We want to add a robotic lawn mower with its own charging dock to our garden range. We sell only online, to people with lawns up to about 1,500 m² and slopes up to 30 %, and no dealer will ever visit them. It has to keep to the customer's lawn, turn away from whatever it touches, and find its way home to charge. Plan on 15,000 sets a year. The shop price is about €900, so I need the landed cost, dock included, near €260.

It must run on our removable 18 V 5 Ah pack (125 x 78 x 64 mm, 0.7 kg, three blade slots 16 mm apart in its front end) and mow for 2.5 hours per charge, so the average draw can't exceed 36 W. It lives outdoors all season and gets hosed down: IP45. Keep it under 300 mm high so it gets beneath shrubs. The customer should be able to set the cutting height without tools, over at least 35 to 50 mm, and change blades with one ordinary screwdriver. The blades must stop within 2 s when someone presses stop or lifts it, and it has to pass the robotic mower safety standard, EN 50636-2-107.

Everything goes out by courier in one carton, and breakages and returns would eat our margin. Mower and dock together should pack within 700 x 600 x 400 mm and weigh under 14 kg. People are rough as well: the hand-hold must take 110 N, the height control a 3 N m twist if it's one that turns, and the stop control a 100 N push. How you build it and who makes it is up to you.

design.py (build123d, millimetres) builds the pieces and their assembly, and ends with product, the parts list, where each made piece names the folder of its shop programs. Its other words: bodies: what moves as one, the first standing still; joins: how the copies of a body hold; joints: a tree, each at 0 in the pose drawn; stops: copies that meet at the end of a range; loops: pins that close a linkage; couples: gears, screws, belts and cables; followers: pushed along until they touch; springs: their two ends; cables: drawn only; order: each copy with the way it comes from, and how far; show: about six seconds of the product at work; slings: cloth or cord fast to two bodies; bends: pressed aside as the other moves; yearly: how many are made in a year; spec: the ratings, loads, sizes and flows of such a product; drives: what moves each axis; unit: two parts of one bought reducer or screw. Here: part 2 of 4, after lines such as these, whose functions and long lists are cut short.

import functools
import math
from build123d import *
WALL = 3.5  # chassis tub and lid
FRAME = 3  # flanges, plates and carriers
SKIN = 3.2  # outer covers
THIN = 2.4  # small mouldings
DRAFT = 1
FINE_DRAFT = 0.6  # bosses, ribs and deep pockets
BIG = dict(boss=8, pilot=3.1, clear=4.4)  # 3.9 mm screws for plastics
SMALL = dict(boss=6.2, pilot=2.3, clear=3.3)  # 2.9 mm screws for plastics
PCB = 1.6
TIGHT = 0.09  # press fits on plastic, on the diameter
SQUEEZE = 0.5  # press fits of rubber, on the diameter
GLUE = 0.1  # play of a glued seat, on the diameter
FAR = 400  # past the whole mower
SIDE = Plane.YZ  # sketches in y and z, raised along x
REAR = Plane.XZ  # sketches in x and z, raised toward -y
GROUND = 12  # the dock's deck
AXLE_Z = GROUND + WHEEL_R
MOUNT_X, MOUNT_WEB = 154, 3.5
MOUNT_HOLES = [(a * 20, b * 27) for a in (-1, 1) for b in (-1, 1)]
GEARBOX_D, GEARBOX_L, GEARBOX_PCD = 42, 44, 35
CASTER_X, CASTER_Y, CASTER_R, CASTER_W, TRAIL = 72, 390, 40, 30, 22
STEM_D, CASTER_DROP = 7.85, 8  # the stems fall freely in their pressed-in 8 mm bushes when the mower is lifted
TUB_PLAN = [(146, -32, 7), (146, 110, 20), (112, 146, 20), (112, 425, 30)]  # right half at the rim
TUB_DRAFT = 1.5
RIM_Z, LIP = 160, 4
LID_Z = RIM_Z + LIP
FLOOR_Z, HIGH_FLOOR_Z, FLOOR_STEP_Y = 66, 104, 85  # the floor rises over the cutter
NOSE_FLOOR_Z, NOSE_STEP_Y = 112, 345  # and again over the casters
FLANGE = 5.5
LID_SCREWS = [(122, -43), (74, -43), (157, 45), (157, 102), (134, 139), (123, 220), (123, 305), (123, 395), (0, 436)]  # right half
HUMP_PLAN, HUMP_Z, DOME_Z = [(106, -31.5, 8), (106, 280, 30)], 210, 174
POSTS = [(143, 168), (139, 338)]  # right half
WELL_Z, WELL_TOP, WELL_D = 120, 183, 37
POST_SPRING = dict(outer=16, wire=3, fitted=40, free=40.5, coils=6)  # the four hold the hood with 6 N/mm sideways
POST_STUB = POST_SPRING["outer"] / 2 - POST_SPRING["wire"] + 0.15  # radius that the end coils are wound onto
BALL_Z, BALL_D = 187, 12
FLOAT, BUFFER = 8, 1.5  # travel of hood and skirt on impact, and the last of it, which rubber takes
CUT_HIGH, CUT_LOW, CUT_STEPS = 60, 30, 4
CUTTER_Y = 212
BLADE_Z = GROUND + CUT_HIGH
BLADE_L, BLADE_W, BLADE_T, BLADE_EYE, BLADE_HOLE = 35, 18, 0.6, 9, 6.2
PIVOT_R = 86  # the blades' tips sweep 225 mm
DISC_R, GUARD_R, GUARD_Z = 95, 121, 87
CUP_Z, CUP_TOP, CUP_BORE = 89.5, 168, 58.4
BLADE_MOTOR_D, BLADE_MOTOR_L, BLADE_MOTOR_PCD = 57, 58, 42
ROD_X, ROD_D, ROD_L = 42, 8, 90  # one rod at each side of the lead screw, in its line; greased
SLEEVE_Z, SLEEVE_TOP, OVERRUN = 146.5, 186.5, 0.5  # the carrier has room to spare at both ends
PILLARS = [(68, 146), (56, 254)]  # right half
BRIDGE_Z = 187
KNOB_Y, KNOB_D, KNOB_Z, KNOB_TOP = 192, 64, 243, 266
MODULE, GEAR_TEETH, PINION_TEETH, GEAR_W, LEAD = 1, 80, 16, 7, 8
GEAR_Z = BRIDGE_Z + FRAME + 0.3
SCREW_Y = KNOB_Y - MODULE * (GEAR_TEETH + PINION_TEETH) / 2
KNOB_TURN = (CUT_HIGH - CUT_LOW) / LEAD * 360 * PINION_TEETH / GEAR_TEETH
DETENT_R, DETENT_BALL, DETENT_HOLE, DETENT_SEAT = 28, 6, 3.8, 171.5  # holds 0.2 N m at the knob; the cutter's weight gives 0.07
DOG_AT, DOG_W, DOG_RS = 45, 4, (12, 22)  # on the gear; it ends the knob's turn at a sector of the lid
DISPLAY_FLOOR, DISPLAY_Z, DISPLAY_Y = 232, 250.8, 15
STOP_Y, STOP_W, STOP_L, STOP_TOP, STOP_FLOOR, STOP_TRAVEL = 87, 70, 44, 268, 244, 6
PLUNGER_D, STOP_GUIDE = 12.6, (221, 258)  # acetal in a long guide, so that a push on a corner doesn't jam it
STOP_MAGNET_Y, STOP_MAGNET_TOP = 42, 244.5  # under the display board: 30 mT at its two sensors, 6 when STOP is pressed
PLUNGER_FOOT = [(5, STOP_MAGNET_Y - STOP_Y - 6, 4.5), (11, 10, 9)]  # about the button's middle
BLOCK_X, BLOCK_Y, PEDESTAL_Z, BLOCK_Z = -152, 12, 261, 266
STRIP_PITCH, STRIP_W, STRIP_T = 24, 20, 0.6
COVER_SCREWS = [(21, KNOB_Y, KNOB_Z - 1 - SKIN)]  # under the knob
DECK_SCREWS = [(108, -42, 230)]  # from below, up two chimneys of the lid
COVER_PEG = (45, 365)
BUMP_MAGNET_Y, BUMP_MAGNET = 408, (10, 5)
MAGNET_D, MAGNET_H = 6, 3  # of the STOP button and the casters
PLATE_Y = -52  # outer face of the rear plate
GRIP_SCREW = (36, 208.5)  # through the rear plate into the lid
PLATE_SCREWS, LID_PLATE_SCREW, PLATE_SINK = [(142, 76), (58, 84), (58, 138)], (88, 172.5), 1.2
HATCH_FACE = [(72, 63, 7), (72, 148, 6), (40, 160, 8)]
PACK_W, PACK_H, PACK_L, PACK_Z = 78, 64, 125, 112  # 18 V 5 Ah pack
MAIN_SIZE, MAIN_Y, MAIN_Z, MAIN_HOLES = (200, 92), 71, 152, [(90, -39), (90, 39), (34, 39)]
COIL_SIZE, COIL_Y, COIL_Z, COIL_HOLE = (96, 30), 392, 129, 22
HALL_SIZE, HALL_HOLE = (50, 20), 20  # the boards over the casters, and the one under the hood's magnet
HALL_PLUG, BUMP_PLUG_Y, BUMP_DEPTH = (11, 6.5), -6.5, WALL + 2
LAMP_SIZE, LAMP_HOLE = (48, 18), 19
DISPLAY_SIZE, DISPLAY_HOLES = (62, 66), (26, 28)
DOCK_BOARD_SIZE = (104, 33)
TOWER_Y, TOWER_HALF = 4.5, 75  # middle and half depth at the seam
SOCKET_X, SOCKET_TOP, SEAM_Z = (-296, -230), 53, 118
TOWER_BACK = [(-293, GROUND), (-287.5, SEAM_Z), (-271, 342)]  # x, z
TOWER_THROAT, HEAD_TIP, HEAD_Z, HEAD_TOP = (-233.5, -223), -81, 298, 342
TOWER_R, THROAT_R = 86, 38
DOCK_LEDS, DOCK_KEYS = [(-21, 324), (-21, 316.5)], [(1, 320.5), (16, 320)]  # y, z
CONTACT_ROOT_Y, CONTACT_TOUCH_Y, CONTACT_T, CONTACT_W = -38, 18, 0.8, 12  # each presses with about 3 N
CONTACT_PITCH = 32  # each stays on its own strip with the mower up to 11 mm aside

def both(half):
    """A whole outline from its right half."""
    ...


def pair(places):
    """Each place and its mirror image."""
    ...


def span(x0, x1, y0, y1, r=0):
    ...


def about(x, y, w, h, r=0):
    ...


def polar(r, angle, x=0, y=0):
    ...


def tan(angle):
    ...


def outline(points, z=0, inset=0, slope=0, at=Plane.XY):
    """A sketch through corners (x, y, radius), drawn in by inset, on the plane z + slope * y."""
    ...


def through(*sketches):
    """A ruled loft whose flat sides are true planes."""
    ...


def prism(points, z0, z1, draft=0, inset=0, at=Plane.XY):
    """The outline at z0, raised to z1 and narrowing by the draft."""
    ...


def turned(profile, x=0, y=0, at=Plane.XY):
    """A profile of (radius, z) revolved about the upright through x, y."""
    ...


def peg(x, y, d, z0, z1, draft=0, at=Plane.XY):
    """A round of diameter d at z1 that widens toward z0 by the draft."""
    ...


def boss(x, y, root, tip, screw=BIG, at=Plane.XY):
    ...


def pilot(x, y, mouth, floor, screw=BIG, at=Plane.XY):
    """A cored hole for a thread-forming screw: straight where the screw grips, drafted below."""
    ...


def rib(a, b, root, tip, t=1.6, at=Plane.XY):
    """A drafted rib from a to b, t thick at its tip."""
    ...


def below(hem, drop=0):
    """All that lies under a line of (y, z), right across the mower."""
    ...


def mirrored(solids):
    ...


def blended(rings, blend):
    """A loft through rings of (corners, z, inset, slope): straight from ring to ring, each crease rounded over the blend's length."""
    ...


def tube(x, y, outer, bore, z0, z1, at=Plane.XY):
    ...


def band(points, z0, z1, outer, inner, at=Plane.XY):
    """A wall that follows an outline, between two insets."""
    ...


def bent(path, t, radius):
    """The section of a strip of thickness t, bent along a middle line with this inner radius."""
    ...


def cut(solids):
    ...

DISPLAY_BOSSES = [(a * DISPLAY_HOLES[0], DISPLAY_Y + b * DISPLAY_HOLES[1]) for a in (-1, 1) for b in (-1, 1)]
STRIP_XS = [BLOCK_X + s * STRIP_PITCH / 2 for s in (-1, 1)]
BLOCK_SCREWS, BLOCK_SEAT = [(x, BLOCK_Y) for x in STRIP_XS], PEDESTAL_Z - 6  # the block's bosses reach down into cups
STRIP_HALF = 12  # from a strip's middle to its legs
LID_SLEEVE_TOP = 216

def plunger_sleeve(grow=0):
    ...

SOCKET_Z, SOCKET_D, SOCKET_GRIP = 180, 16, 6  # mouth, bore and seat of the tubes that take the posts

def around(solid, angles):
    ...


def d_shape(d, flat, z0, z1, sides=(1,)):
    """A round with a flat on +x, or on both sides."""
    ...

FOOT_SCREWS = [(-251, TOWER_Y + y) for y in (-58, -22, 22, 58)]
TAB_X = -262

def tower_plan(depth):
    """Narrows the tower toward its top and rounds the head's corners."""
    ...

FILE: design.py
def throat(depth=0):
    """The open side of the tower, under its head, moved in by depth."""
    return prism([(TOWER_THROAT[0], SEAM_Z - 9), (0, SEAM_Z - 9), (0, HEAD_Z), (TOWER_THROAT[1], HEAD_Z, THROAT_R)], -100, 100, inset=-depth, at=REAR)


@functools.cache
def tower_body(depth):
    side = [(TOWER_BACK[1][0] - 0.5, SEAM_Z - 7), (0, SEAM_Z - 7), (0, HEAD_TOP), (*TOWER_BACK[2], TOWER_R)]
    with BuildPart() as body:
        add(prism(side, -100, 100, inset=depth, at=REAR) & tower_plan(depth))
        cut(prism(span(-FAR, 0, -100, 100), 0, SEAM_Z - depth))
        if depth < SKIN:  # the rims of back and top
            rims = body.edges().filter_by(lambda e: e.center().Z > SEAM_Z + 5 and (e.center().X < -200 or e.bounding_box().min.Z > HEAD_TOP - depth - 0.1))
            fillet(rims.filter_by(lambda e: abs(e.center().Y - TOWER_Y) > 1 or e.center().X > -150), 3.5 - depth)
    return body.part


HEAD_SCREWS = [(x, TOWER_Y + s * 60) for x in (-182, -104) for s in (-1, 1)]
HEAD_SEAT = HEAD_Z + 19  # where the cover's screws bear, up in their wells
DOCK_BOARD_X = HEAD_TIP - 8  # its component face
SNAP_Z = (140, 156)


def make_tower():
    with BuildPart() as tower:
        add(tower_body(0))
        cut(tower_body(SKIN))
        cut(throat())
        add([boss(x, y, HEAD_TOP - 1, HEAD_SEAT + THIN) for x, y in HEAD_SCREWS])
        cut([pilot(x, y, HEAD_SEAT + THIN, HEAD_TOP - 4.5) for x, y in HEAD_SCREWS])
        # guides that the board slides into
        for s in (-1, 1):
            y = TOWER_Y + s * DOCK_BOARD_SIZE[0] / 2
            add(prism(span(DOCK_BOARD_X - PCB - 2, DOCK_BOARD_X + 2, y - 1.6 * s, y + 2 * s), HEAD_Z + 8, HEAD_TOP - 1, -FINE_DRAFT))
            cut(prism(span(DOCK_BOARD_X - PCB - 0.4, DOCK_BOARD_X + 0.4, y - 3 * s, y + 0.4 * s), HEAD_Z + 7, HEAD_Z + THIN + DOCK_BOARD_SIZE[1] + 0.2, FINE_DRAFT))
        cut([peg(y, z, 4, HEAD_TIP - 4, HEAD_TIP + 2, at=SIDE) for y, z in DOCK_LEDS] + [peg(y, z, 7, HEAD_TIP - 4, HEAD_TIP + 2, at=SIDE) for y, z in DOCK_KEYS])
        cut(prism(span(TAB_X - 9, TAB_X + 9, *SNAP_Z, 1), -100, 100, at=REAR))
    return tower.part


CONTACT_XS = [BLOCK_X + s * CONTACT_PITCH / 2 for s in (-1, 1)]
CONTACT_SCREWS = [(x, CONTACT_ROOT_Y - 11) for x in CONTACT_XS]
CONTACT_LEAD_Y = CONTACT_ROOT_Y - 4  # where the lead is soldered on


def make_tower_cover():
    with BuildPart() as cover:
        add((throat(THIN) - throat()) & tower_plan(SKIN + 0.25))
        cut(prism(span(-FAR, 0, -100, 100), 0, SEAM_Z))
        add([boss(x, y, HEAD_Z + 1, HEAD_Z + 10, SMALL) for x, y in CONTACT_SCREWS] + [peg(x, y, 12.2, HEAD_Z + 1, HEAD_SEAT + THIN, DRAFT) for x, y in HEAD_SCREWS])
        fences = [x + s * (CONTACT_W / 2 + 1) for x in CONTACT_XS for s in (-1, 1)]
        add([rib((x, CONTACT_ROOT_Y - 11), (x, CONTACT_ROOT_Y - 1), HEAD_Z + 1, HEAD_Z - 1.2) for x in fences])  # keep the contacts from turning
        cut([pilot(x, y, HEAD_Z, HEAD_Z + 11, SMALL) for x, y in CONTACT_SCREWS] + [s for x, y in HEAD_SCREWS for s in (peg(x, y, 8.2, HEAD_Z - 1, HEAD_SEAT, DRAFT), peg(x, y, BIG["clear"], HEAD_SEAT - 1, HEAD_SEAT + 4))]
            + [peg(x, CONTACT_LEAD_Y, 3, HEAD_Z - 1, HEAD_Z + 4) for x in CONTACT_XS])
    return cover.part


def foot_body(depth):
    """The tower's foot, and above the seam its spigot."""
    def ring(x0, x1, half, z):
        return outline(span(x0, x1, TOWER_Y - half, TOWER_Y + half, 3.5), z, depth)
    step = SKIN + 0.3
    with BuildPart() as body:
        add(through(ring(TOWER_BACK[0][0], TOWER_THROAT[0] + 0.6, TOWER_HALF + 1.1, GROUND - depth), ring(TOWER_BACK[1][0], TOWER_THROAT[0] - 0.5, TOWER_HALF, SEAM_Z - depth)))
        add(through(ring(TOWER_BACK[1][0] + step - 0.3, TOWER_THROAT[0] - 0.5 - step, TOWER_HALF - step + 0.05, SEAM_Z - 4),
                    ring(TOWER_BACK[1][0] + step + 3.4, TOWER_THROAT[0] - 1 - step, TOWER_HALF - step - 0.45, SNAP_Z[1] + 6 + depth)))
    return body.part


FOOT_PORTS, PORT_X, PORT_D = [(TOWER_Y + y, 85) for y in (-28, 10, 30)], -290.4, 10  # supply and loop wires: y, z on the tower's back


def foot_shafts():
    """Open from the bosses' ends to the top, so that the mould reaches them."""
    return [prism(about(x, y, 8.6, 8.6), GROUND + 16, SNAP_Z[1] + 7, -FINE_DRAFT) for x, y in FOOT_SCREWS]


def make_tower_foot():
    with BuildPart() as foot:
        add(foot_body(0))
        cut(foot_body(THIN))
        for s in (-1, 1):
            def pad(x0, x1, z0, z1, y0, y1):
                return prism(span(x0, x1, z0, z1), -(TOWER_Y + s * y0), -(TOWER_Y + s * y1), at=REAR)
            spigot, wall = TOWER_HALF - SKIN - 0.6, TOWER_HALF + 0.6
            # ribbed snap tongues: one in the tower's window, one above the socket
            cut([pad(TAB_X + k * 11 - 0.8, TAB_X + k * 11 + 0.8, SEAM_Z + 4, SNAP_Z[1] + 8, spigot - 4, spigot + 2) for k in (-1, 1)])
            barb = [(-1, 0), (1.3, 0), (1.3, 0.8), (1.3 - 2.9 * tan(30), 3.7), (-1, 3.7)]  # square underneath; the tower's rim rides over its slope
            add([prism([(TOWER_Y + s * (spigot + y), z + up) for y, up in barb], TAB_X - 8.6, TAB_X + 8.6, at=SIDE) for z in range(*SNAP_Z, 4)])
            cut([pad(TAB_X + k * 11 - 0.8, TAB_X + k * 11 + 0.8, SOCKET_TOP + 1, SOCKET_TOP + 23, wall - 4, wall + 2) for k in (-1, 1)]
                + [pad(TAB_X - 11, TAB_X + 11, SOCKET_TOP + 1, SOCKET_TOP + 2.6, wall - 4, wall + 2)])
            add([pad(TAB_X - 8, TAB_X + 8, z, z + 1.6, wall - 1, wall + 0.6) for z in range(SOCKET_TOP + 6, SOCKET_TOP + 22, 5)])
        add([s for x, y in FOOT_SCREWS for s in (boss(x, y, GROUND + 16, GROUND), rib((x + 3, y), (TOWER_THROAT[0], y), SNAP_Z[1] + 6, GROUND, 1) & foot_body(THIN / 2))])
        cut(foot_shafts())
        add([peg(y, z, PORT_D + 6, PORT_X + 2.5, PORT_X, 5, SIDE) for y, z in FOOT_PORTS])
        cut([pilot(x, y, GROUND, GROUND + 17) for x, y in FOOT_SCREWS] + [peg(y, z, PORT_D, PORT_X - 1, PORT_X + 6, at=SIDE) for y, z in FOOT_PORTS])
    return foot.part


def make_dock_key():
    """A boot that buttons into the wall; its thin top carries a post down to the switch."""
    grip, back = 3.5 + SQUEEZE / 2, -SKIN - 0.7
    with BuildPart() as key:
        revolve(outline([(0, 1), (3.9, 1, 0.7), (4.1, 0), (grip, 0), (grip, -SKIN), (4.3, -SKIN), (4.3, back), (2.9, back), (2.8, 0.3), (1.5, 0.3), (1.4, back), (0, back)], at=Plane.XZ), Axis.Z)
    return key.part


def make_light_pipe():
    with BuildPart() as pipe:
        revolve(outline([(0, 0.8), (2.5, 0.8, 0.5), (2.5, 0), (2 - GLUE / 2, 0), (2 - GLUE / 2, -3), (1.8, -5), (0, -5)], at=Plane.XZ), Axis.Z)
    return pipe.part


# With the mower away the knee sinks 4 mm and the tip stays 3 mm above the block, so the leaf is lifted from ahead as from behind
CONTACT_PATH = [(CONTACT_ROOT_Y - 16, HEAD_Z - CONTACT_T / 2), (CONTACT_ROOT_Y, HEAD_Z - CONTACT_T / 2), (CONTACT_TOUCH_Y, BLOCK_Z + CONTACT_T / 2 - 0.1), (CONTACT_TOUCH_Y + 34, BLOCK_Z + 11)]  # y, z
CONTACT_BEND = 2


def make_dock_contact():
    with BuildPart() as contact:
        extrude(outline(bent(CONTACT_PATH, CONTACT_T, CONTACT_BEND), at=SIDE), CONTACT_W / 2, both=True)
        cut(peg(0, CONTACT_SCREWS[0][1], SMALL["clear"], HEAD_Z - 1, HEAD_Z + 1))
    return contact.part


# ---------------------------------------------------------------- chassis
PLATE_BACK = PLATE_Y + FRAME
COLLAR_Y = PLATE_BACK + 2  # the bay's gasket is squeezed to 2
BAY_HOLE = about(0, PACK_Z, PACK_W + 11, PACK_H + 11, 9)
MAIN_POSTS = [(x, MAIN_Y + y) for x, y in pair(MAIN_HOLES)]
COIL_POSTS = pair([(COIL_HOLE, COIL_Y)])
GUIDE_D, GUIDE_Z, GUIDE_TOP, GUIDE_SCREW_X = 15.4, 108, 143, 27  # a caster's sleeve; its screws stand clear of the fork
FLANGED_BUSH_BORE = 8  # shaft diameter
FLANGED_BUSH_OD = 10  # housing bore
FLANGED_BUSH_L = 7.5  # length in all, flange included
FLANGED_BUSH_FLANGE = 15  # flange diameter
FLANGED_BUSH_T = 1  # flange thickness
FLANGED_BUSH_CH = 0.8  # length of the lead-in outside
STEM_Z, STEM_HEAD_H = GUIDE_TOP + FLANGED_BUSH_T + CASTER_DROP, 4.5  # the underside of the stem's head, which carries a magnet
CASTER_ROOF = STEM_Z + STEM_HEAD_H + 0.7
HALL_Z = CASTER_ROOF + 2.6  # 32 mT at the sensors, 4 once the caster has dropped
HALL_POSTS = pair([(CASTER_X, CASTER_Y + s * HALL_HOLE) for s in (-1, 1)])
GUIDE_SCREWS = [(side * CASTER_X + s * GUIDE_SCREW_X, CASTER_Y) for side in (1, -1) for s in (-1, 1)]
ROD_Z, THRUST_Z, CUFF = HIGH_FLOOR_Z + WALL, 115, 6
ROD_BOSS_TOP = SLEEVE_Z - (CUT_HIGH - CUT_LOW) - OVERRUN
FLOOR_HOLE_D, FLOOR_COLLAR_D = 68, 75
SEATED = 0.045  # grip of a moulded seat on a bearing, on the radius; each bearing is also shut in at both faces


def floor_line(rise=0):
    return [(-60, FLOOR_Z + rise), (FLOOR_STEP_Y - 1.5 - rise, FLOOR_Z + rise), (FLOOR_STEP_Y + 1.5 - rise, HIGH_FLOOR_Z + rise),
            (NOSE_STEP_Y - 4 - rise * 0.4, HIGH_FLOOR_Z + rise), (NOSE_STEP_Y + 4 - rise * 0.4, NOSE_FLOOR_Z + rise), (460, NOSE_FLOOR_Z + rise)]


@functools.cache
def tub_body(depth):
    return prism(both(TUB_PLAN), RIM_Z + depth, FLOOR_Z - 1, TUB_DRAFT, depth - depth * tan(TUB_DRAFT)) - below(floor_line(depth))


def tub_towers():
    """Hollow towers that stand on the floor: x, y, floor, shoulder, top, screw."""
    return ([(x, y, HIGH_FLOOR_Z, BRIDGE_Z - 14, BRIDGE_Z, BIG) for x, y in pair(PILLARS)]
            + [(x, y, FLOOR_Z if y < FLOOR_STEP_Y else HIGH_FLOOR_Z, MAIN_Z - 10, MAIN_Z, SMALL) for x, y in MAIN_POSTS]
            + [(x, y, NOSE_FLOOR_Z, HALL_Z - 10, HALL_Z, SMALL) for x, y in HALL_POSTS])


def flange_plan():
    """The flange of tub and lid, with an ear from the nearest wall round each screw."""
    wall, ears = outline(both(TUB_PLAN)).outer_wire(), []
    for screw in map(Vector, pair(LID_SCREWS)):
        root = wall.closest_points(screw)[0]
        out = (screw - root).normalized() * 5
        aside = Vector(-out.Y, out.X)
        ears.append(outline([(p.X, p.Y, r) for p, r in ((root + aside, 0), (screw + out + aside, 4.5), (screw + out - aside, 4.5), (root - aside, 0))]))
    return outline(both(TUB_PLAN), inset=-FLANGE).fuse(*ears)


def guide_cone(x, y, z0, z1, grow=0):
    """A caster sleeve's outside, and the bore of its tower."""
    return peg(x, y, GUIDE_D + grow + 2 * (GUIDE_TOP - z1) * tan(FINE_DRAFT), z0, z1, FINE_DRAFT)


def well_profile():
    """The wall and floor of a post's well, with the stub that its spring grips."""
    r, stub = WELL_D / 2, POST_STUB
    return [(0, WELL_Z + 10), (stub - 0.5, WELL_Z + 10), (stub - 0.1, WELL_Z + 9), (stub, WELL_Z + 5), (stub, WELL_Z), (r - 1.1, WELL_Z), (r, WELL_TOP), (r + 1.9, WELL_TOP), (r + 2.5, RIM_Z - FRAME),
            (r + 1.7, WELL_Z - FRAME), (stub - 2.2, WELL_Z - FRAME), (stub - 2.5, WELL_Z + 7.5), (0, WELL_Z + 7.5)]


def make_tub():
    plan, waist, flange_z, floor, nose = both(TUB_PLAN), TUB_PLAN[-1][0], RIM_Z - FRAME, HIGH_FLOOR_Z + WALL, NOSE_FLOOR_Z + WALL
    rod_seat = [(0, ROD_Z), (ROD_D / 2 - 0.04, ROD_Z), (ROD_D / 2 - 0.04, ROD_BOSS_TOP - 0.5), (ROD_D / 2 + 0.4, ROD_BOSS_TOP), (0, ROD_BOSS_TOP)]
    collar = [(0, floor - 1), (FLOOR_COLLAR_D / 2, floor - 1), (FLOOR_COLLAR_D / 2, floor + CUFF - 1.5), (FLOOR_COLLAR_D / 2 - 1.2, floor + CUFF), (0, floor + CUFF)]
    with BuildPart() as tub:
        add(tub_body(0))
        extrude(flange_plan().moved(Pos(0, 0, flange_z)), FRAME)
        # an ear and two ribs carry the well of each post
        add(mirrored([s for x, y in POSTS for s in (prism([(waist - 2, y - 23), (x, y - 17), (x, y + 17), (waist - 2, y + 23)], flange_z, RIM_Z),
                                                    *(rib((waist - 4, y + k * 10), (x - 16, y + k * 10), flange_z + 1, WELL_Z + 4, 1.8) for k in (-1, 1)))]))
        add([boss(x, z, 26, -PLATE_BACK, at=REAR) for x, z in pair(PLATE_SCREWS)] + [prism(BAY_HOLE, 28, -COLLAR_Y, DRAFT, -4.2, REAR)]
            + mirrored([peg(0, AXLE_Z, 53.6, 142, MOUNT_X, DRAFT, SIDE), *(boss(y, AXLE_Z + z, 142, MOUNT_X, at=SIDE) for y, z in MOUNT_HOLES)]))
        cut(tub_body(WALL))
        add([band(plan, RIM_Z, LID_Z, -FLANGE, 2 - FLANGE), band(plan, RIM_Z, LID_Z, 1.3, 3.3)] + [peg(x, y, 8.2, RIM_Z, LID_Z) for x, y in pair(LID_SCREWS)])  # groove of the seal
        cut([peg(x, y, WELL_D + 2, flange_z - 1, RIM_Z + 1) for x, y in pair(POSTS)])
        add([turned(well_profile(), x, y) for x, y in pair(POSTS)])
        # a closed tower for each caster, webbed to the posts of its sensor board and to the wall
        add(mirrored([peg(CASTER_X, CASTER_Y, GUIDE_D + 5.6, nose - 1, CASTER_ROOF + 2, FINE_DRAFT), rib((CASTER_X, CASTER_Y - HALL_HOLE), (CASTER_X, CASTER_Y + HALL_HOLE), nose - 1, GUIDE_TOP),
                      rib((CASTER_X - GUIDE_SCREW_X, CASTER_Y), (waist - 3, CASTER_Y), nose - 1, nose + 10, 1.8)]) + [boss(x, y, nose - 1, nose + 11) for x, y in GUIDE_SCREWS])
        # towers, bosses and ribs on the floor
        ribs = [rib((-150, y), (150, y), floor - 1, floor + 12, 1.8) for y in (124, 300)] + mirrored([rib((80, 124), (80, 300), floor - 1, floor + 11, 1.8), rib((CASTER_X, 300), (CASTER_X, CASTER_Y - HALL_HOLE), floor - 1, floor + 11.5, 1.8)])
        add([s for x, y, z0, z1, top, screw in tub_towers() for s in (prism(about(x, y, 10, 10), z1, z0 + 1, -1.2), boss(x, y, z1 - 1, top, screw))]
            + [boss(x, y, nose - 1, COIL_Z, SMALL) for x, y in COIL_POSTS] + [peg(x, SCREW_Y, 13, floor - 1, ROD_BOSS_TOP, DRAFT) for x in (ROD_X, -ROD_X)]
            + [peg(0, SCREW_Y, 10, floor - 1, THRUST_Z, DRAFT), turned(collar, 0, CUTTER_Y)]
            + [s & tub_body(WALL / 2) for s in ribs] + mirrored([rib((104, -28), (104, 82), FLOOR_Z + 2, FLOOR_Z + 20, 1.8)]))
        cut([s for x, y, z0, z1, top, screw in tub_towers() for s in (prism(about(x, y, 5, 5), z1 - 2.4, z0 - 1, -1.2), pilot(x, y, top, z1 - 0.2, screw))]
            + [pilot(x, y, COIL_Z, nose, SMALL) for x, y in COIL_POSTS] + [turned(rod_seat, x, SCREW_Y) for x in (ROD_X, -ROD_X)]
            + [peg(0, SCREW_Y, 5.25, floor, THRUST_Z + 1), peg(0, CUTTER_Y, FLOOR_HOLE_D, floor + CUFF + 1, HIGH_FLOOR_Z - 1, DRAFT)]
            + [peg(x, y, BIG["clear"], flange_z - 1, LID_Z + 1) for x, y in pair(LID_SCREWS)] + [peg(x, y + 13, 4, WELL_Z - 4, WELL_Z + 1) for x, y in pair(POSTS)]
            + [pilot(x, z, -PLATE_BACK, 31.5 if x * x < 100 ** 2 else 28, at=REAR) for x, z in pair(PLATE_SCREWS)] + [prism(BAY_HOLE, -COLLAR_Y + 1, 20, FINE_DRAFT, -0.3, REAR)]
            + [pilot(x, y, NOSE_FLOOR_Z, nose + 8.5) for x, y in GUIDE_SCREWS]
            + mirrored([turned([(0, 138), (22.8, 138), (23, MOUNT_X - 1.6), (25.3, MOUNT_X - 1.6), (25.3, MOUNT_X + 1), (0, MOUNT_X + 1)], 0, AXLE_Z, SIDE),
                        *(pilot(y, AXLE_Z + z, MOUNT_X, 143.9, at=SIDE) for y, z in MOUNT_HOLES),
                        guide_cone(CASTER_X, CASTER_Y, NOSE_FLOOR_Z - 1, CASTER_ROOF, 0.15), peg(CASTER_X, CASTER_Y, GUIDE_D + 0.4, NOSE_FLOOR_Z - 0.1, NOSE_FLOOR_Z + 1, 35)]))
    return tub.part


SEAL_H, SEAL_SQUEEZE = 4, 1.5  # closed-cell sponge, soft enough for the lid to lie flat between its screws
SEAL_EDGES = (-3.2, 1)  # outer and inner, inward from the tub's rim


def make_lid_seal():
    with BuildPart() as seal:
        add(band(both(TUB_PLAN), 0, SEAL_H, *SEAL_EDGES))
    return seal.part


LID_SOCKETS = {"cover": (-60, 50, HUMP_Z, 16), "tail": (55, -12, HUMP_Z, 10), "head": (-20, 380, DOME_Z, 10)}  # sealed plugs for all that lies outside: x, y, z, hole
VENT = (-85, 160)
BUMP_Z = DOME_Z - BUMP_DEPTH  # the face of the bump board that lies on the bosses
BUMP_BOSSES = pair([(HALL_HOLE, BUMP_MAGNET_Y)])
GEAR_WEB, KNOB_SHAFT_D = 2.6, 14
FENCE_TOP, FENCE_T, FENCE_ROOM, FENCE_DRAIN = 220, 1.6, 2, 3  # round the foot of the STOP plunger


@functools.cache
def lid_body(depth):
    with BuildPart() as body:
        add(prism(both(TUB_PLAN), LID_Z + 1 - depth, DOME_Z - depth, 10, 0.5 + depth * 0.85))
        add(prism(both(HUMP_PLAN), LID_Z + 1 - depth, HUMP_Z - depth, 2, depth))
    return body.part


def chimneys(depth=0):
    return [peg(x, y, 12.2 - 2 * depth, LID_Z - depth, z - 1.5 * depth, FINE_DRAFT) for x, y, z in pair(DECK_SCREWS)]


def dog_sector():
    """Hangs over the gear; the dog meets one flank or the other."""
    apex = (DOG_W / 2 + 0.05) / math.sin(math.radians(DOG_AT))
    sector = prism(both([(0, apex), (15.5, apex + 15.5), (0, 25)]), GEAR_Z + GEAR_WEB + 0.5, HUMP_Z - 2, -FINE_DRAFT)
    return (sector - prism(both([(5, 11.5), (11.5, 18), (0, 22.6)]), GEAR_Z, HUMP_Z - WALL, FINE_DRAFT)).moved(Pos(0, KNOB_Y))


def plunger_fence():
    """Keeps the cover's harness from under the STOP plunger; water leaves at both ends."""
    outer, inner = (prism(both(PLUNGER_FOOT), FENCE_TOP, HUMP_Z - 1, draft, -room) for draft, room in ((-DRAFT, FENCE_ROOM + FENCE_T), (DRAFT, FENCE_ROOM)))
    drains = prism(about(0, 0, FENCE_DRAIN, FAR), HUMP_Z - 2, FENCE_TOP + 1, -DRAFT)
    return [half.moved(Pos(0, STOP_Y)) for half in outer.cut(inner, drains).solids()]


def make_lid():
    plan, top = both(TUB_PLAN), LID_Z + FRAME
    with BuildPart() as lid:
        extrude(flange_plan().moved(Pos(0, 0, LID_Z)), FRAME)
        # each chimney stands on an ear of the flange, and is webbed to the hump and to the next screw's boss
        x, y, _ = DECK_SCREWS[0]
        add(mirrored([prism([(x - 14, y + 6), (x - 7, y - 5.5), (LID_SCREWS[0][0], y - 5.5), (LID_SCREWS[0][0], y + 6)], LID_Z, top),
                      rib((x - 2.5, y + 4.5), (x - 7.5, y + 13.5), top - 1, HUMP_Z - 2, 2), rib((x + 4.5, y), (x + 11.5, y - 0.7), top - 1, top + 9.5, 2.4)]))
        add([lid_body(0), band(plan, LID_Z, RIM_Z + SEAL_H - SEAL_SQUEEZE, -2.2, -0.2)] + [boss(x, z, 29.5, -PLATE_BACK, at=REAR) for x, z in pair([LID_PLATE_SCREW])]
            + [boss(x, z, 26, -PLATE_BACK, at=REAR) for x, z in pair([GRIP_SCREW])] + chimneys())
        cut([lid_body(WALL), *chimneys(2)])
        add([dog_sector(), *plunger_fence()])
        add([boss(x, y, top - 1, top + 10) for x, y in pair(LID_SCREWS)] + [boss(x, y, HUMP_Z - 1, z) for x, y, z in pair(COVER_SCREWS)] + [boss(x, y, DOME_Z - 1, BUMP_Z + end, SMALL) for x, y in BUMP_BOSSES for end in (0, 8.5)]
            + [peg(x, y, 10, DOME_Z - 1, 203, FINE_DRAFT) for x, y in pair([COVER_PEG])]
            + [peg(0, KNOB_Y, 21, HUMP_Z - 1, LID_SLEEVE_TOP, DRAFT), peg(0, KNOB_Y, 20, HUMP_Z - 2, GEAR_Z + GEAR_WEB + 0.3, DRAFT),
               peg(0, SCREW_Y, 10, HUMP_Z - 2, GEAR_Z + GEAR_W + 0.3, DRAFT) - peg(0, SCREW_Y, 6, GEAR_Z, HUMP_Z - WALL, DRAFT)])  # the last two keep gear and pinion down
        cut([pilot(x, y, LID_Z, top + 8) for x, y in pair(LID_SCREWS)] + [pilot(x, y, z, HUMP_Z - 0.5) for x, y, z in pair(COVER_SCREWS)] + [pilot(x, y, BUMP_Z, BUMP_Z + 7, SMALL) for x, y in BUMP_BOSSES]
            + [pilot(x, z, -PLATE_BACK, 31, at=REAR) for x, z in pair([LID_PLATE_SCREW, GRIP_SCREW])] + [peg(x, y, BIG["clear"], z - 4, z + 1) for x, y, z in pair(DECK_SCREWS)]
            + [turned([(0, DOME_Z), (2.3, DOME_Z), (2.55, 196), (3.08, 196), (3.17, 204), (0, 204)], x, y) for x, y in pair([COVER_PEG])]
            + [turned([(0, GEAR_Z), (7.4, GEAR_Z), (7.15, LID_SLEEVE_TOP - 2.6), (8.6, LID_SLEEVE_TOP - 2.6), (8.6, LID_SLEEVE_TOP + 1), (0, LID_SLEEVE_TOP + 1)], 0, KNOB_Y)]
            + [peg(x, y, d, z - WALL - 1, z + 1) for x, y, z, d in LID_SOCKETS.values()] + [peg(*VENT, 3, HUMP_Z - 4, HUMP_Z + 1)])
    return lid.part


GASKET_T, HATCH_GASKET_T = 3, 4  # foam; the bay's is squeezed to 2, and the hatch's by a quarter or more with the play of hinge and latch taken up
BAY_GASKET, HATCH_GASKET = (-4.6, 0.4), (-0.4, 6.6)  # outer and inner edge, inward from the opening


def make_bay_gasket():
    with BuildPart() as gasket:
        add(band(BAY_HOLE, 0, GASKET_T, *BAY_GASKET))
    return gasket.part


def make_hatch_gasket():
    with BuildPart() as gasket:
        add(band(both(HATCH_FACE), 0, HATCH_GASKET_T, *HATCH_GASKET))
    return gasket.part


TAB_T, TAB_EYE = 0.8, (6, 2)
TAB_EDGE = [(-14, 3, 1), (-3, 3), (-3, 5.5, 0.5), (0, 5.5, 0.5), (0, 4), (THIN + 0.1, 4), (THIN + 0.1, 4.3), (5, 3.8), (9, 3.8, 1)]  # blade, shoulder, barb behind the wall, tag
TAB_OUTLINE = TAB_EDGE + [(p[0], -p[1], *p[2:]) for p in TAB_EDGE[::-1]]


def make_battery_tab():
    with BuildPart() as tab:
        extrude(outline(TAB_OUTLINE), TAB_T)
        cut(peg(TAB_EYE[0], 0, TAB_EYE[1], -1, 2))
    return tab.part


# ---------------------------------------------------------------- drives and casters
NOSE_BEARING_Z, NOSE_SEAL_Z, NOSE_TOP = 2.2, 9.2, 16.5
GEARBOX_HOLES = [polar(GEARBOX_PCD / 2, a) for a in (0, 90, 180, 270)]


def make_motor_mount():
    with BuildPart() as mount:
        add(prism(about(0, 0, 54, 68, 8), 0, MOUNT_WEB, DRAFT))
        add([peg(0, 0, 28.4, 1, NOSE_TOP, FINE_DRAFT), turned([(21.2, 1), (21.2, -3), (22.5, -3), (22.8, -2.5), (22.8, 1)])])
        cut([turned([(0, -1), (12, -1), (12, NOSE_BEARING_Z - 0.2), (12 - SEATED, NOSE_BEARING_Z + 0.3), (12 - SEATED, NOSE_BEARING_Z + 6), (10, NOSE_BEARING_Z + 6), (10, NOSE_SEAL_Z), (11, NOSE_SEAL_Z), (11, NOSE_TOP - 0.4), (11.4, NOSE_TOP), (0, NOSE_TOP)])]
            + [peg(x, y, BIG["clear"], -1, 5) for x, y in MOUNT_HOLES] + [peg(x, y, 3.3, -1, 5) for x, y in GEARBOX_HOLES])
    return mount.part


CASTER_AXLE_Z, FORK_TOP, FORK_HALF = GROUND + CASTER_R, 100.5, 21.5
FORK_BOSS = (96, GUIDE_Z - FLANGED_BUSH_T)  # the mower rests on its upper end
STEM_L, CASTER_AXLE_L, CLIP_T, CLIP_GROOVE = 59, 48, 0.9, 7


def fork_body(depth):
    return prism(span(-FORK_HALF, FORK_HALF, -40, 18, 9), CASTER_AXLE_Z - 12 - depth, FORK_TOP - depth, DRAFT, depth - 0.2)


FORK_HEM = [(-45, 96), (-34, 94), (-TRAIL - 9, CASTER_AXLE_Z - 9), (-TRAIL + 9, CASTER_AXLE_Z - 9), (13, 82), (25, 84)]


def make_caster_fork():
    with BuildPart() as fork:
        add(fork_body(0))
        cut([fork_body(3.2), below(FORK_HEM)])
        add([peg(0, 0, 14, FORK_TOP - 1, end, DRAFT) for end in FORK_BOSS])
        cut([peg(0, 0, STEM_D - 0.08, FORK_BOSS[0] - 1, FORK_BOSS[1] + 1), peg(-TRAIL, CASTER_AXLE_Z, STEM_D + 0.1, -30, 30, at=SIDE)])
    return fork.part

def make_caster_sleeve():
    r, seat_r, middle = STEM_D / 2 + 0.3, FLANGED_BUSH_OD / 2 - 0.03, (GUIDE_Z + GUIDE_TOP) / 2
    def bore(mouth, way):
        return [(seat_r + 0.4, mouth), (seat_r, mouth + way * 0.5), (seat_r, mouth + way * FLANGED_BUSH_L), (r + 0.3, mouth + way * FLANGED_BUSH_L)]
    with BuildPart() as sleeve:
        add([guide_cone(0, 0, NOSE_FLOOR_Z - 1, GUIDE_TOP), peg(0, 0, GUIDE_D, NOSE_FLOOR_Z - 1, GUIDE_Z, DRAFT), prism(about(0, 0, 2 * GUIDE_SCREW_X + 11, 22, 10), NOSE_FLOOR_Z, NOSE_FLOOR_Z - FRAME, DRAFT)])
        cut([turned([(0, GUIDE_Z), *bore(GUIDE_Z, 1), (r, middle), *bore(GUIDE_TOP, -1)[::-1], (0, GUIDE_TOP)])] + [peg(x, 0, BIG["clear"], GUIDE_Z, NOSE_FLOOR_Z + 1) for x in (GUIDE_SCREW_X, -GUIDE_SCREW_X)])
    return sleeve.part


CASTER_HUB_HALF = 17.6


def make_caster_wheel():
    w, hub = CASTER_W / 2, CASTER_HUB_HALF
    half = [(STEM_D / 2 + 0.25, hub), (6.8, hub), (7.2, 1.5), (CASTER_R - 3.6, 1.5), (CASTER_R - 3.3, w), (CASTER_R - 1.6, w), (CASTER_R - 0.8, w - 0.8)]
    with BuildPart() as wheel:
        revolve(outline([*half, (CASTER_R, 0), *((p[0], -p[1], *p[2:]) for p in half[::-1]), (STEM_D / 2 + 0.08, 0)], at=Plane.XZ), Axis.Z)
        add([s for way in (1, -1) for s in around(rib((6, 0), (CASTER_R - 2.5, 0), way, way * (w - 2), 1.4), range(15 + 15 * way, 360, 60))])
    return wheel.part


PIN_HEAD_D, PIN_HEAD_H = 13, 2.5


def clip_pin(length, groove, head=PIN_HEAD_H, cup=0):
    """A headed 8 mm pin with a groove for a DIN 6799 clip; a cup in its head takes a magnet."""
    r = STEM_D / 2
    with BuildPart() as pin:
        revolve(outline([(0, -head), (PIN_HEAD_D / 2, -head, 0.5), (PIN_HEAD_D / 2, 0, 0.3), (r, 0), (r, groove), (CLIP_GROOVE / 2, groove), (CLIP_GROOVE / 2, groove + CLIP_T + 0.05), (r, groove + CLIP_T + 0.05),
                         (r, length - 0.6), (r - 0.6, length), (0, length)], at=Plane.XZ), Axis.Z)
        if cup:
            cut(peg(0, 0, MAGNET_D + GLUE, -head, cup - head))
    return pin.part


STEM_GROOVE, AXLE_GROOVE = STEM_Z - FORK_BOSS[0], 2 * FORK_HALF + 0.6


def make_caster_stem():
    return clip_pin(STEM_L, STEM_GROOVE, STEM_HEAD_H, MAGNET_H)


def make_caster_axle():
    return clip_pin(CASTER_AXLE_L, AXLE_GROOVE)


# ---------------------------------------------------------------- cutter, about its own axis
CUP_FLOOR, MOTOR_Z = 97, 101  # the motor is screwed hard onto the cup's floor
MOTOR_RING, RING_GROOVE = (50, 2), (2.6, 1.55)  # its O-ring: bore and cord; width and depth of the groove
GUARD_HOLES = [polar(27.5, a) for a in (0, 90, 180, 270)]
BLADE_MOTOR_HOLES = [polar(BLADE_MOTOR_PCD / 2, a) for a in (45, 135, 225, 315)]
NUT_HOLES = [(s * 8, SCREW_Y - CUTTER_Y) for s in (-1, 1)]
CUP_D, GUIDE_BORE = CUP_BORE + 2 * FRAME, ROD_D + 0.3


def make_carrier():
    y, flange, (width, deep) = SCREW_Y - CUTTER_Y, CUP_TOP - FRAME, RING_GROOVE
    with BuildPart() as carrier:
        add(peg(0, 0, CUP_D, flange + 1, CUP_Z, FINE_DRAFT))
        extrude(outline(both([(ROD_X + 10, y - 11.5, 10), (40, 42, 34)]), flange), FRAME)
        add([peg(s * ROD_X, y, 13, flange + 1, z, FINE_DRAFT) for s in (-1, 1) for z in (SLEEVE_Z, SLEEVE_TOP)] + [boss(*hole, flange + 1, flange - 5, SMALL) for hole in NUT_HOLES])
        add(mirrored([rib(a, b, CUP_TOP - 1, CUP_TOP + 12, 1.8) for a, b in (((ROD_X - 1, y + 5), (33, -6)), ((ROD_X - 5, y), (14, y)), ((15, y), (15, -28)))]))
        cut([peg(0, 0, CUP_BORE, CUP_TOP + 1, MOTOR_Z, FINE_DRAFT), peg(0, 0, CUP_BORE - 0.4, CUP_Z - 1, CUP_FLOOR, DRAFT)])
        add([boss(*hole, CUP_FLOOR + 1, CUP_Z, SMALL) for hole in GUARD_HOLES])
        cut([peg(0, 0, 22.2, CUP_Z, MOTOR_Z + 1), peg(0, y, 10.5, flange - 6, CUP_TOP + 1), tube(0, 0, sum(MOTOR_RING) + width, sum(MOTOR_RING) - width, MOTOR_Z - deep, MOTOR_Z + 1)]
            + [peg(s * ROD_X, y, GUIDE_BORE, SLEEVE_Z - 1, SLEEVE_TOP + 1) for s in (-1, 1)] + [peg(*hole, 4.4, CUP_Z, MOTOR_Z + 1) for hole in BLADE_MOTOR_HOLES]
            + [pilot(*hole, CUP_TOP, flange - 6, SMALL) for hole in NUT_HOLES] + [pilot(*hole, CUP_Z, CUP_FLOOR + 0.5, SMALL) for hole in GUARD_HOLES])
    return carrier.part


BELLOWS_Z, BELLOWS_TOP, BELLOWS_T = HIGH_FLOOR_Z + WALL, CUP_TOP - FRAME, 1.2
STRETCH = 0.8  # the cuffs are 2 % under their seats, on the radius
BELLOWS_NECK = CUP_D / 2 + (BELLOWS_TOP - CUP_Z) * tan(FINE_DRAFT) - STRETCH


BELLOWS_FOLDS, FOLD_RS, FOLD_BEND = 3, (38.5, 47.5), 0.6  # 45 long at the highest cut and 15.5 at the lowest; they close at 14.4


def bellows_line():
    """The middle of the bellows' wall, from the floor's collar to the carrier's neck."""
    foot, neck, low, high = FLOOR_COLLAR_D / 2 - STRETCH + BELLOWS_T / 2, BELLOWS_NECK + BELLOWS_T / 2, BELLOWS_Z + CUFF, BELLOWS_TOP - CUFF
    folds = [(FOLD_RS[k % 2], low + (high - low) * k / (2 * BELLOWS_FOLDS)) for k in range(1, 2 * BELLOWS_FOLDS)]
    return [(foot, BELLOWS_Z), (foot, low), *folds, (neck, high), (neck, BELLOWS_TOP)]


def make_bellows():
    with BuildPart() as bellows:
        revolve(outline(bent(bellows_line(), BELLOWS_T, FOLD_BEND), at=Plane.XZ), Axis.Z)
    return bellows.part


ROD_EYE, ROD_SLOT = ROD_D + 0.05, 0.8  # the right rod places the bridge; the left one stands in a slot
DETENT_AT = (0, KNOB_Y + DETENT_R)
BRIDGE_PLAN = both([(PILLARS[0][0] + 12, SCREW_Y - 14, 12), (PILLARS[1][0] + 11, PILLARS[1][1] + 12, 12)])


def make_bridge():
    top = BRIDGE_Z + FRAME
    with BuildPart() as bridge:
        add(prism(BRIDGE_PLAN, BRIDGE_Z - 6, top, DRAFT))
        cut([prism(BRIDGE_PLAN, BRIDGE_Z - 7, BRIDGE_Z, DRAFT, THIN), prism(about(0, 244, 70, 26, 10), BRIDGE_Z - 1, top + 1)])
        add([peg(s * ROD_X, SCREW_Y, 13, top - 1, top + 4, DRAFT) for s in (-1, 1)] + [peg(*DETENT_AT, 10.6, BRIDGE_Z + 1, DETENT_SEAT - 2, DRAFT), peg(0, KNOB_Y, 8.6, top - 1, top + 9, FINE_DRAFT)])
        cut(peg(ROD_X, SCREW_Y, ROD_EYE, BRIDGE_Z - 1, top + 5))
        with BuildSketch(Plane.XY.offset(BRIDGE_Z - 1)), Locations((-ROD_X, SCREW_Y)):
            SlotCenterToCenter(ROD_SLOT, ROD_EYE)
        extrude(amount=FRAME + 6, mode=Mode.SUBTRACT)
        cut([peg(*DETENT_AT, DETENT_SPRING["outer"] + 0.3, top + 1, DETENT_SEAT, 0.5)]
            + [peg(0, KNOB_Y, 4.4, BRIDGE_Z - 1, top + 7, DRAFT), peg(0, SCREW_Y, 5.2, BRIDGE_Z - 1, top + 1)] + [peg(x, y, BIG["clear"], BRIDGE_Z - 1, top + 1) for x, y in pair(PILLARS)])
    return bridge.part


def gear_outline(teeth, z, backlash=0.15):
    """Involute teeth of 20 degrees, one of them on +x."""
    pitch = MODULE * teeth / 2
    base, tip, root = pitch * math.cos(math.radians(20)), pitch + MODULE, pitch - 1.25 * MODULE
    def half(r):
        involute = lambda a: math.tan(a) - a
        return math.degrees((math.pi * MODULE / 2 - backlash) / (2 * pitch) + involute(math.radians(20)) - involute(math.acos(min(base / r, 1))))
    start, edges = max(base, root), []
    for k in range(teeth):
        at = lambda r, side, n=k: Vector(*polar(r, 360 * n / teeth + side * half(r)), z)
        for side, radii in ((-1, (start, (start + tip) / 2, tip)), (1, (tip, (start + tip) / 2, start))):
            edges.append(Edge.make_three_point_arc(*(at(r, side) for r in radii)))
            edges += [Edge.make_line(at(root, side), at(start, side))] if start > root else []
        edges += [Edge.make_line(at(tip, -1), at(tip, 1)), Edge.make_line(at(root, 1), at(root, -1, k + 1))]
    return Face(Wire(edges))


KEYWAY_Z, SHAFT_TOP, BEAD_Z, BEAD = 244, 256, 251, 0.3
KEYWAYS, KEYWAY_FLOOR = [(1, 4), (-1, 3)], 5.2  # side and width; they differ, so that the knob goes on one way only
FINGER_W, FINGER_SLIT = 4.6, 1.5  # two fingers of the knob's hub snap over the beads, and let go at about 20 N


def knob_shaft(grow=0):
    """Drafted, 14 across at its O-ring, with two keyways and two beads for the knob."""
    d = KNOB_SHAFT_D - 2 * (SHAFT_TOP - LID_SLEEVE_TOP) * tan(0.5) + grow
    r = d / 2 + (SHAFT_TOP - BEAD_Z) * tan(0.5)
    bead = turned([(0, BEAD_Z - 1.2), (r - 0.1, BEAD_Z - 1.2), (r + BEAD, BEAD_Z - 0.5), (r + BEAD, BEAD_Z + 0.5), (r - 0.1, BEAD_Z + 2), (0, BEAD_Z + 2)])
    keyways = [prism(span(s * KEYWAY_FLOOR, s * 10, -w / 2, w / 2), KEYWAY_Z, SHAFT_TOP + 1, -FINE_DRAFT, grow) for s, w in KEYWAYS]
    return peg(0, 0, d, GEAR_Z + 1, SHAFT_TOP, 0.5) + (bead & prism(about(0, 0, FINGER_W - 0.4 + 12 * grow, 20), KEYWAY_Z, SHAFT_TOP)) - keyways


def make_height_gear():
    with BuildPart() as gear:
        extrude(gear_outline(GEAR_TEETH, GEAR_Z), GEAR_W, dir=(0, 0, 1))
        cut(peg(0, 0, 72, GEAR_Z + GEAR_W + 1, GEAR_Z + GEAR_WEB, DRAFT))
        add([knob_shaft(), rib(*(polar(r, DOG_AT) for r in DOG_RS), GEAR_Z + 1, GEAR_Z + GEAR_W, DOG_W - 0.1)])
        cut([peg(0, 0, 8.8, GEAR_Z - 1, GEAR_Z + 10, FINE_DRAFT), peg(0, 0, 7.4, GEAR_Z + 9, SHAFT_TOP - 2.4, FINE_DRAFT)]
            + [peg(*polar(DETENT_R, 90 + k * KNOB_TURN / (CUT_STEPS - 1)), DETENT_HOLE, GEAR_Z - 1, GEAR_Z + 5) for k in range(CUT_STEPS)])
    return gear.part


JOURNAL_D, JOURNAL_FLAT = 5, 1.75  # two flats
END_PLAY = 0.6  # of the lead screw under the bridge; the cutter's weight keeps it on its lower shoulder


def make_pinion():
    with BuildPart() as pinion:
        extrude(gear_outline(PINION_TEETH, GEAR_Z), GEAR_W, dir=(0, 0, 1))
        cut(d_shape(JOURNAL_D - TIGHT, JOURNAL_FLAT, GEAR_Z - 1, GEAR_Z + GEAR_W + 1, (1, -1)))
    return pinion.part


def knob_body(depth):
    top = KNOB_Z + 8
    grip = [(-27, top - 3 - 2 * depth), (28, top - 3 - 2 * depth), (24, KNOB_TOP, 3), (-8, KNOB_TOP - 2, 8)]
    with BuildPart() as body:
        revolve(outline([(0, KNOB_Z - depth), (KNOB_D / 2 - depth, KNOB_Z - depth), (KNOB_D / 2 - 0.6 - depth, top - 1 - depth, 3.5 - depth), (0, top + 1 - depth)], at=Plane.XZ), Axis.Z)
        add(prism(grip, -12, 12, inset=depth, at=SIDE) & prism(about(0, 0, 17, 70), top - 4, KNOB_TOP + 1, 7, depth))
    return body.part


def make_knob():
    with BuildPart() as knob:
        add(knob_body(0))
        cut(knob_body(THIN))
        add(peg(0, 0, 17.6, KNOB_TOP, KEYWAY_Z, FINE_DRAFT) & knob_body(THIN / 2))
        cut([knob_shaft(0.05), peg(0, 0, 10, SHAFT_TOP - 1, KNOB_TOP, DRAFT) & knob_body(THIN)])
        cut([prism(about(x, 0, FINGER_SLIT, 19), KNOB_Z, SHAFT_TOP + 1, FINE_DRAFT) for x, in pair([((FINGER_W + FINGER_SLIT) / 2,)])])
    return knob.part


def make_guard():
    with BuildPart() as guard:
        revolve(outline([(12, GUARD_Z), (GUARD_R - 6, GUARD_Z), (GUARD_R - 3.8, GUARD_Z - 2), (GUARD_R - 2.5, BLADE_Z - 3), (GUARD_R, BLADE_Z - 3),
                         (GUARD_R - 1.4, GUARD_Z - 0.8), (GUARD_R - 5, CUP_Z), (12, CUP_Z)], at=Plane.XZ), Axis.Z)
        add([turned([(CUP_D / 2 + 0.3, CUP_Z - 1), (CUP_D / 2 + 2.1, CUP_Z - 1), (CUP_D / 2 + 2, CUP_Z + 6), (CUP_D / 2 + 0.4, CUP_Z + 6)]),
             *around(rib((CUP_D / 2 + 1, 0), (GUARD_R - 8, 0), CUP_Z - 1, CUP_Z + 5), range(0, 360, 45))])
        cut([peg(x, y, SMALL["clear"], GUARD_Z - 1, CUP_Z + 1) for x, y in GUARD_HOLES])
    return guard.part


BLADE_ANGLES = (90, 210, 330)
SHOULDER_D, SHOULDER_H, BLADE_THREAD = 6, 1.2, 6.5
DISC_Z = BLADE_Z + SHOULDER_H  # the bosses that the blade screws seat on
INSERT_HOLE, INSERT_L = 5.6, 8  # for a flanged M4 insert, melted in from above: a pull on the blade draws its flange against the boss
HUB_Z, HUB_FLANGE_Z, HUB_FLANGE_T, HUB_TOP_Z = 76, 78.5, 6, 88
HUB_D, HUB_FLANGE_D, HUB_PCD, SPINDLE_D, SPINDLE_FLAT = 14, 36, 26, 8, 3.2
HUB_HOLES = [polar(HUB_PCD / 2, a + 60) for a in BLADE_ANGLES]


def make_disc():
    low, t = DISC_Z + 0.6, FRAME
    with BuildPart() as disc:
        revolve(outline([(HUB_D / 2 + 0.05, HUB_FLANGE_Z - t), (30, HUB_FLANGE_Z - t), (42, low), (DISC_R, low), (DISC_R - 7 * tan(DRAFT), low + 7), (DISC_R - 2.2, low + 7), (DISC_R - 2.5, low + t),
                         (42, low + t), (30, HUB_FLANGE_Z), (HUB_D / 2 + 0.05, HUB_FLANGE_Z)], at=Plane.XZ), Axis.Z)
        add([peg(*polar(PIVOT_R, a), 11.5, DISC_Z, DISC_Z + INSERT_L, -DRAFT) for a in BLADE_ANGLES] + around(rib((36, 0), (PIVOT_R - 4, 0), low + 2, low + 6), BLADE_ANGLES))
        cut([peg(*polar(PIVOT_R, a), INSERT_HOLE, DISC_Z - 1, DISC_Z + INSERT_L + 1) for a in BLADE_ANGLES] + [peg(x, y, 4.4, HUB_Z - 2, HUB_FLANGE_Z + 1) for x, y in HUB_HOLES])
    return disc.part


HUB_BOSS_D, EDGE = 16, 0.4


def make_hub():
    top = HUB_FLANGE_Z + HUB_FLANGE_T
    with BuildPart() as hub:
        revolve(outline([(0, HUB_Z), (HUB_D / 2 - EDGE, HUB_Z), (HUB_D / 2, HUB_Z + EDGE), (HUB_D / 2, HUB_FLANGE_Z), (HUB_FLANGE_D / 2, HUB_FLANGE_Z), (HUB_FLANGE_D / 2, top),
                         (HUB_BOSS_D / 2, top), (HUB_BOSS_D / 2, HUB_TOP_Z - EDGE), (HUB_BOSS_D / 2 - EDGE, HUB_TOP_Z), (0, HUB_TOP_Z)], at=Plane.XZ), Axis.Z)
        cut([d_shape(SPINDLE_D + 0.04, SPINDLE_FLAT + 0.02, HUB_Z - 1, HUB_TOP_Z + 1)] + [peg(x, y, 4, HUB_Z, top + 1) for x, y in HUB_HOLES])
    return hub.part


BLADE_BEVEL = 15


def make_blade():
    w, land = BLADE_W / 2, BLADE_T / tan(BLADE_BEVEL)
    with BuildPart() as blade:
        extrude(outline([(-w, 0), (w, 0), (w - land, BLADE_T), (land - w, BLADE_T)], -BLADE_EYE, at=SIDE), BLADE_L)
        cut(peg(0, 0, BLADE_HOLE, -1, 1))
    return blade.part


BLADE_HEAD_D, BLADE_HEAD_H, BLADE_SLOT = 9.5, 2.6, 1.2
RELIEF_D, RELIEF = 3.15, 1.1  # behind the M4 thread


def make_blade_screw():
    end = SHOULDER_H + BLADE_THREAD
    with BuildPart() as screw:
        revolve(outline([(0, -BLADE_HEAD_H), (BLADE_HEAD_D / 2, -BLADE_HEAD_H, 1.2), (BLADE_HEAD_D / 2, 0), (SHOULDER_D / 2, 0), (SHOULDER_D / 2, SHOULDER_H),
                         (RELIEF_D / 2, SHOULDER_H), (RELIEF_D / 2, SHOULDER_H + RELIEF), (2, SHOULDER_H + RELIEF), (2, end), (0, end)], at=Plane.XZ), Axis.Z)
        cut(prism(about(0, 0, 12, BLADE_SLOT), -BLADE_HEAD_H - 1, -BLADE_HEAD_H + 1.3))
    return screw.part


# ---------------------------------------------------------------- posts of hood and skirt
STUD_Z = WELL_Z + POST_SPRING["fitted"]


def stud_bore():
    return peg(0, 0, 4.4, STUD_Z - 10, BALL_Z + 3, 0.6)


def make_ball_stud():
    r, stub = BALL_D / 2, POST_STUB
    with BuildPart() as stud:
        revolve(outline([(0, STUD_Z - 9), (stub - 0.5, STUD_Z - 9), (stub, STUD_Z - 8), (stub, STUD_Z), (8, STUD_Z), (8, STUD_Z + 2.5), (4.6, STUD_Z + 2.5), (4.2, BALL_Z), (0, BALL_Z)], at=Plane.XZ), Axis.Z)
        with Locations((0, 0, BALL_Z)):
            Sphere(r)
        cut(stud_bore())
    return stud.part


BUFFER_R, BUFFER_Z = WELL_D / 2 - FLOAT + BUFFER, SOCKET_Z - 4.5


def make_ball_socket():
    """Its lip closes 1 mm under the ball; its flange is the buffer that meets the well."""
    grip, lip = (SOCKET_D + SQUEEZE) / 2, BALL_D / 2 - 1
    with BuildPart() as socket:
        revolve(outline([(lip + 2.4, BUFFER_Z), (BUFFER_R, BUFFER_Z), (BUFFER_R - 0.1, SOCKET_Z), (grip, SOCKET_Z), (grip, SOCKET_Z + SOCKET_GRIP), (grip - 0.1, BALL_Z + 3),
                         (SOCKET_D / 2 - 0.1, BALL_Z + 4.5), (7, BALL_Z + 8.5), (0, BALL_Z + 8.5), (0, BALL_Z), (lip, BALL_Z), (lip, BALL_Z - 4)], at=Plane.XZ), Axis.Z)
        with Locations((0, 0, BALL_Z)):
            Sphere(BALL_D / 2, mode=Mode.SUBTRACT)
    return socket.part


# ---------------------------------------------------------------- controls and contacts on the cover
STOP_HEM, STOP_CEILING = STOP_FLOOR + STOP_TRAVEL, STOP_TOP - THIN - 1
STOP_STEM_Z = 243  # where the button's stem is screwed into the plunger


def stop_body(depth):
    plan = about(0, 0, STOP_W, STOP_L, 6.5)
    return blended([(plan, STOP_HEM - depth, depth, 0), (plan, STOP_TOP - 3 - depth * 0.4, depth + 0.6, 0), (plan, STOP_TOP - depth, 3.6 + depth * 0.4, 0)], 1.5)


def make_stop_button():
    with BuildPart() as button:
        add(stop_body(0))
        cut(stop_body(THIN))
        add(peg(0, 0, 26, STOP_TOP - 1, STOP_CEILING, 45))  # seats the spring and stiffens the top
        add(boss(0, 0, STOP_TOP - 1, STOP_STEM_Z))
        cut(pilot(0, 0, STOP_STEM_Z, STOP_CEILING - 1))
    return button.part


def make_stop_plunger():
    """Its foot keeps the button in, and its arm holds the magnet up to the sensors: a press, a broken piece or a lost magnet all mean stop."""
    y, foot, seat_z = STOP_MAGNET_Y - STOP_Y, STOP_GUIDE[0] - FRAME, STOP_MAGNET_TOP - MAGNET_H
    with BuildPart() as plunger:
        add(prism(both(PLUNGER_FOOT), foot, STOP_GUIDE[0], DRAFT))
        add([plunger_sleeve(), peg(0, y, MAGNET_D + 3.2, foot + 1, STOP_MAGNET_TOP, FINE_DRAFT)])
        cut([peg(0, 0, BIG["boss"] + 0.25, STOP_TOP, STOP_STEM_Z, FINE_DRAFT), peg(0, 0, 8.6, foot - 1, STOP_STEM_Z - FRAME, FINE_DRAFT), peg(0, 0, BIG["clear"], foot, STOP_STEM_Z + 1),
             peg(0, y, MAGNET_D - TIGHT, seat_z, STOP_MAGNET_TOP + 1), peg(0, y, 4.6, foot - 1, seat_z - 2, FINE_DRAFT)])
    return plunger.part


def block_body(depth):
    """A low cap; the two strips are its highest faces."""
    return prism(about(0, 0, 51, 35, 4), PEDESTAL_Z - depth, BLOCK_Z - STRIP_T - depth, 15, depth * 0.75)


def make_charge_block():
    with BuildPart() as block:
        add(block_body(0))
        cut(block_body(2))
        add([peg(x - BLOCK_X, 0, 5.8, BLOCK_Z - 2, BLOCK_SEAT, DRAFT) for x, _ in BLOCK_SCREWS])
        cut([peg(x - BLOCK_X, 0, SMALL["pilot"] - 0.1, BLOCK_SEAT, BLOCK_Z - 2.4, FINE_DRAFT) for x, _ in BLOCK_SCREWS]
            + [prism(about(x - BLOCK_X, s * (STRIP_HALF - 0.3), STRIP_W + 0.3, STRIP_T + 0.6), PEDESTAL_Z, BLOCK_Z) for x in STRIP_XS for s in (-1, 1)])
    return block.part


STRIP_EYE, STRIP_EYES = 2.5, (3, 8.5)  # from the end of each leg: one takes the lead, one keys the potting in the block
STRIP_PATH = [(-STRIP_HALF, BLOCK_Z - 13), (-STRIP_HALF, BLOCK_Z - STRIP_T / 2), (STRIP_HALF, BLOCK_Z - STRIP_T / 2), (STRIP_HALF, BLOCK_Z - 13)]  # y, z


def make_charge_strip():
    with BuildPart() as strip:
        extrude(outline(bent(STRIP_PATH, STRIP_T, STRIP_T), at=SIDE), STRIP_W / 2, both=True)
        cut([peg(0, STRIP_PATH[0][1] + up, STRIP_EYE, -20, 20, at=REAR) for up in STRIP_EYES])
    return strip.part


RAIN_PIN = [(0, 1.2), (2.6, 1.2, 0.5), (2.6, 0), (1.53, 0), (1.53, -9.6), (1.2, -10), (0, -10)]  # its lead is crimped on
RAIN_GROOVE = (2.5, -3.6, -2.4)  # keys the potting under the pad


def make_rain_pin():
    with BuildPart() as pin:
        revolve(outline(RAIN_PIN, at=Plane.XZ), Axis.Z)
        cut(tube(0, 0, 4, *RAIN_GROOVE))
    return pin.part


# ---------------------------------------------------------------- bare circuit boards
BOARD_HOLE, BOARD_CORNER = 3.2, 2
BOARDS = {"main": (MAIN_SIZE, [(x, y - MAIN_Y) for x, y in MAIN_POSTS]), "display": (DISPLAY_SIZE, [(x, y - DISPLAY_Y) for x, y in DISPLAY_BOSSES]),
          "boundary": (COIL_SIZE, pair([(COIL_HOLE, 0)])), **dict.fromkeys(("hall", "bump"), (HALL_SIZE, pair([(HALL_HOLE, 0)]))),
          "lamp": (LAMP_SIZE, pair([(LAMP_HOLE, 0)])), "dock": (DOCK_BOARD_SIZE, [])}


def make_board(kind):
    size, holes = BOARDS[kind]
    with BuildPart() as board:
        with BuildSketch():
            RectangleRounded(*size, BOARD_CORNER)
            if holes:
                with Locations(*holes):
                    Circle(BOARD_HOLE / 2, mode=Mode.SUBTRACT)
        extrude(amount=PCB)
    return board.part


TIE_W, SPINDLE_SHOULDER_D = 3.6, 10


def make_turned(profile):
    with BuildPart() as part:
        revolve(outline(profile, at=Plane.XZ), Axis.Z)
    return part.part


def make_ring(outer, bore, height):
    return make_turned([(bore / 2, 0), (outer / 2, 0), (outer / 2, height), (bore / 2, height)])


def make_pin(d, length):
    return make_turned([(0, 0), (d * 0.4, 0), (d / 2, d * 0.1), (d / 2, length - d * 0.1), (d * 0.4, length), (0, length)])


def make_grooved_pin(d, length):
    """Three grooves over its lower half throw up the ridges that hold it."""
    with BuildPart() as pin:
        add(make_pin(d, length))
        cut(around(prism([(d / 2 - 0.3, 0), (d / 2 + 0.1, -0.3), (d / 2 + 0.1, 0.3)], -1, length / 2 - 0.5), (0, 120, 240)))
    return pin.part


def make_tie(r):
    with BuildPart() as tie:
        add([tube(0, 0, 2 * r + 2.4, 2 * r, 0, TIE_W), prism(span(-3, 3, r + 0.6, r + 5), -1.2, TIE_W)])
    return tie.part
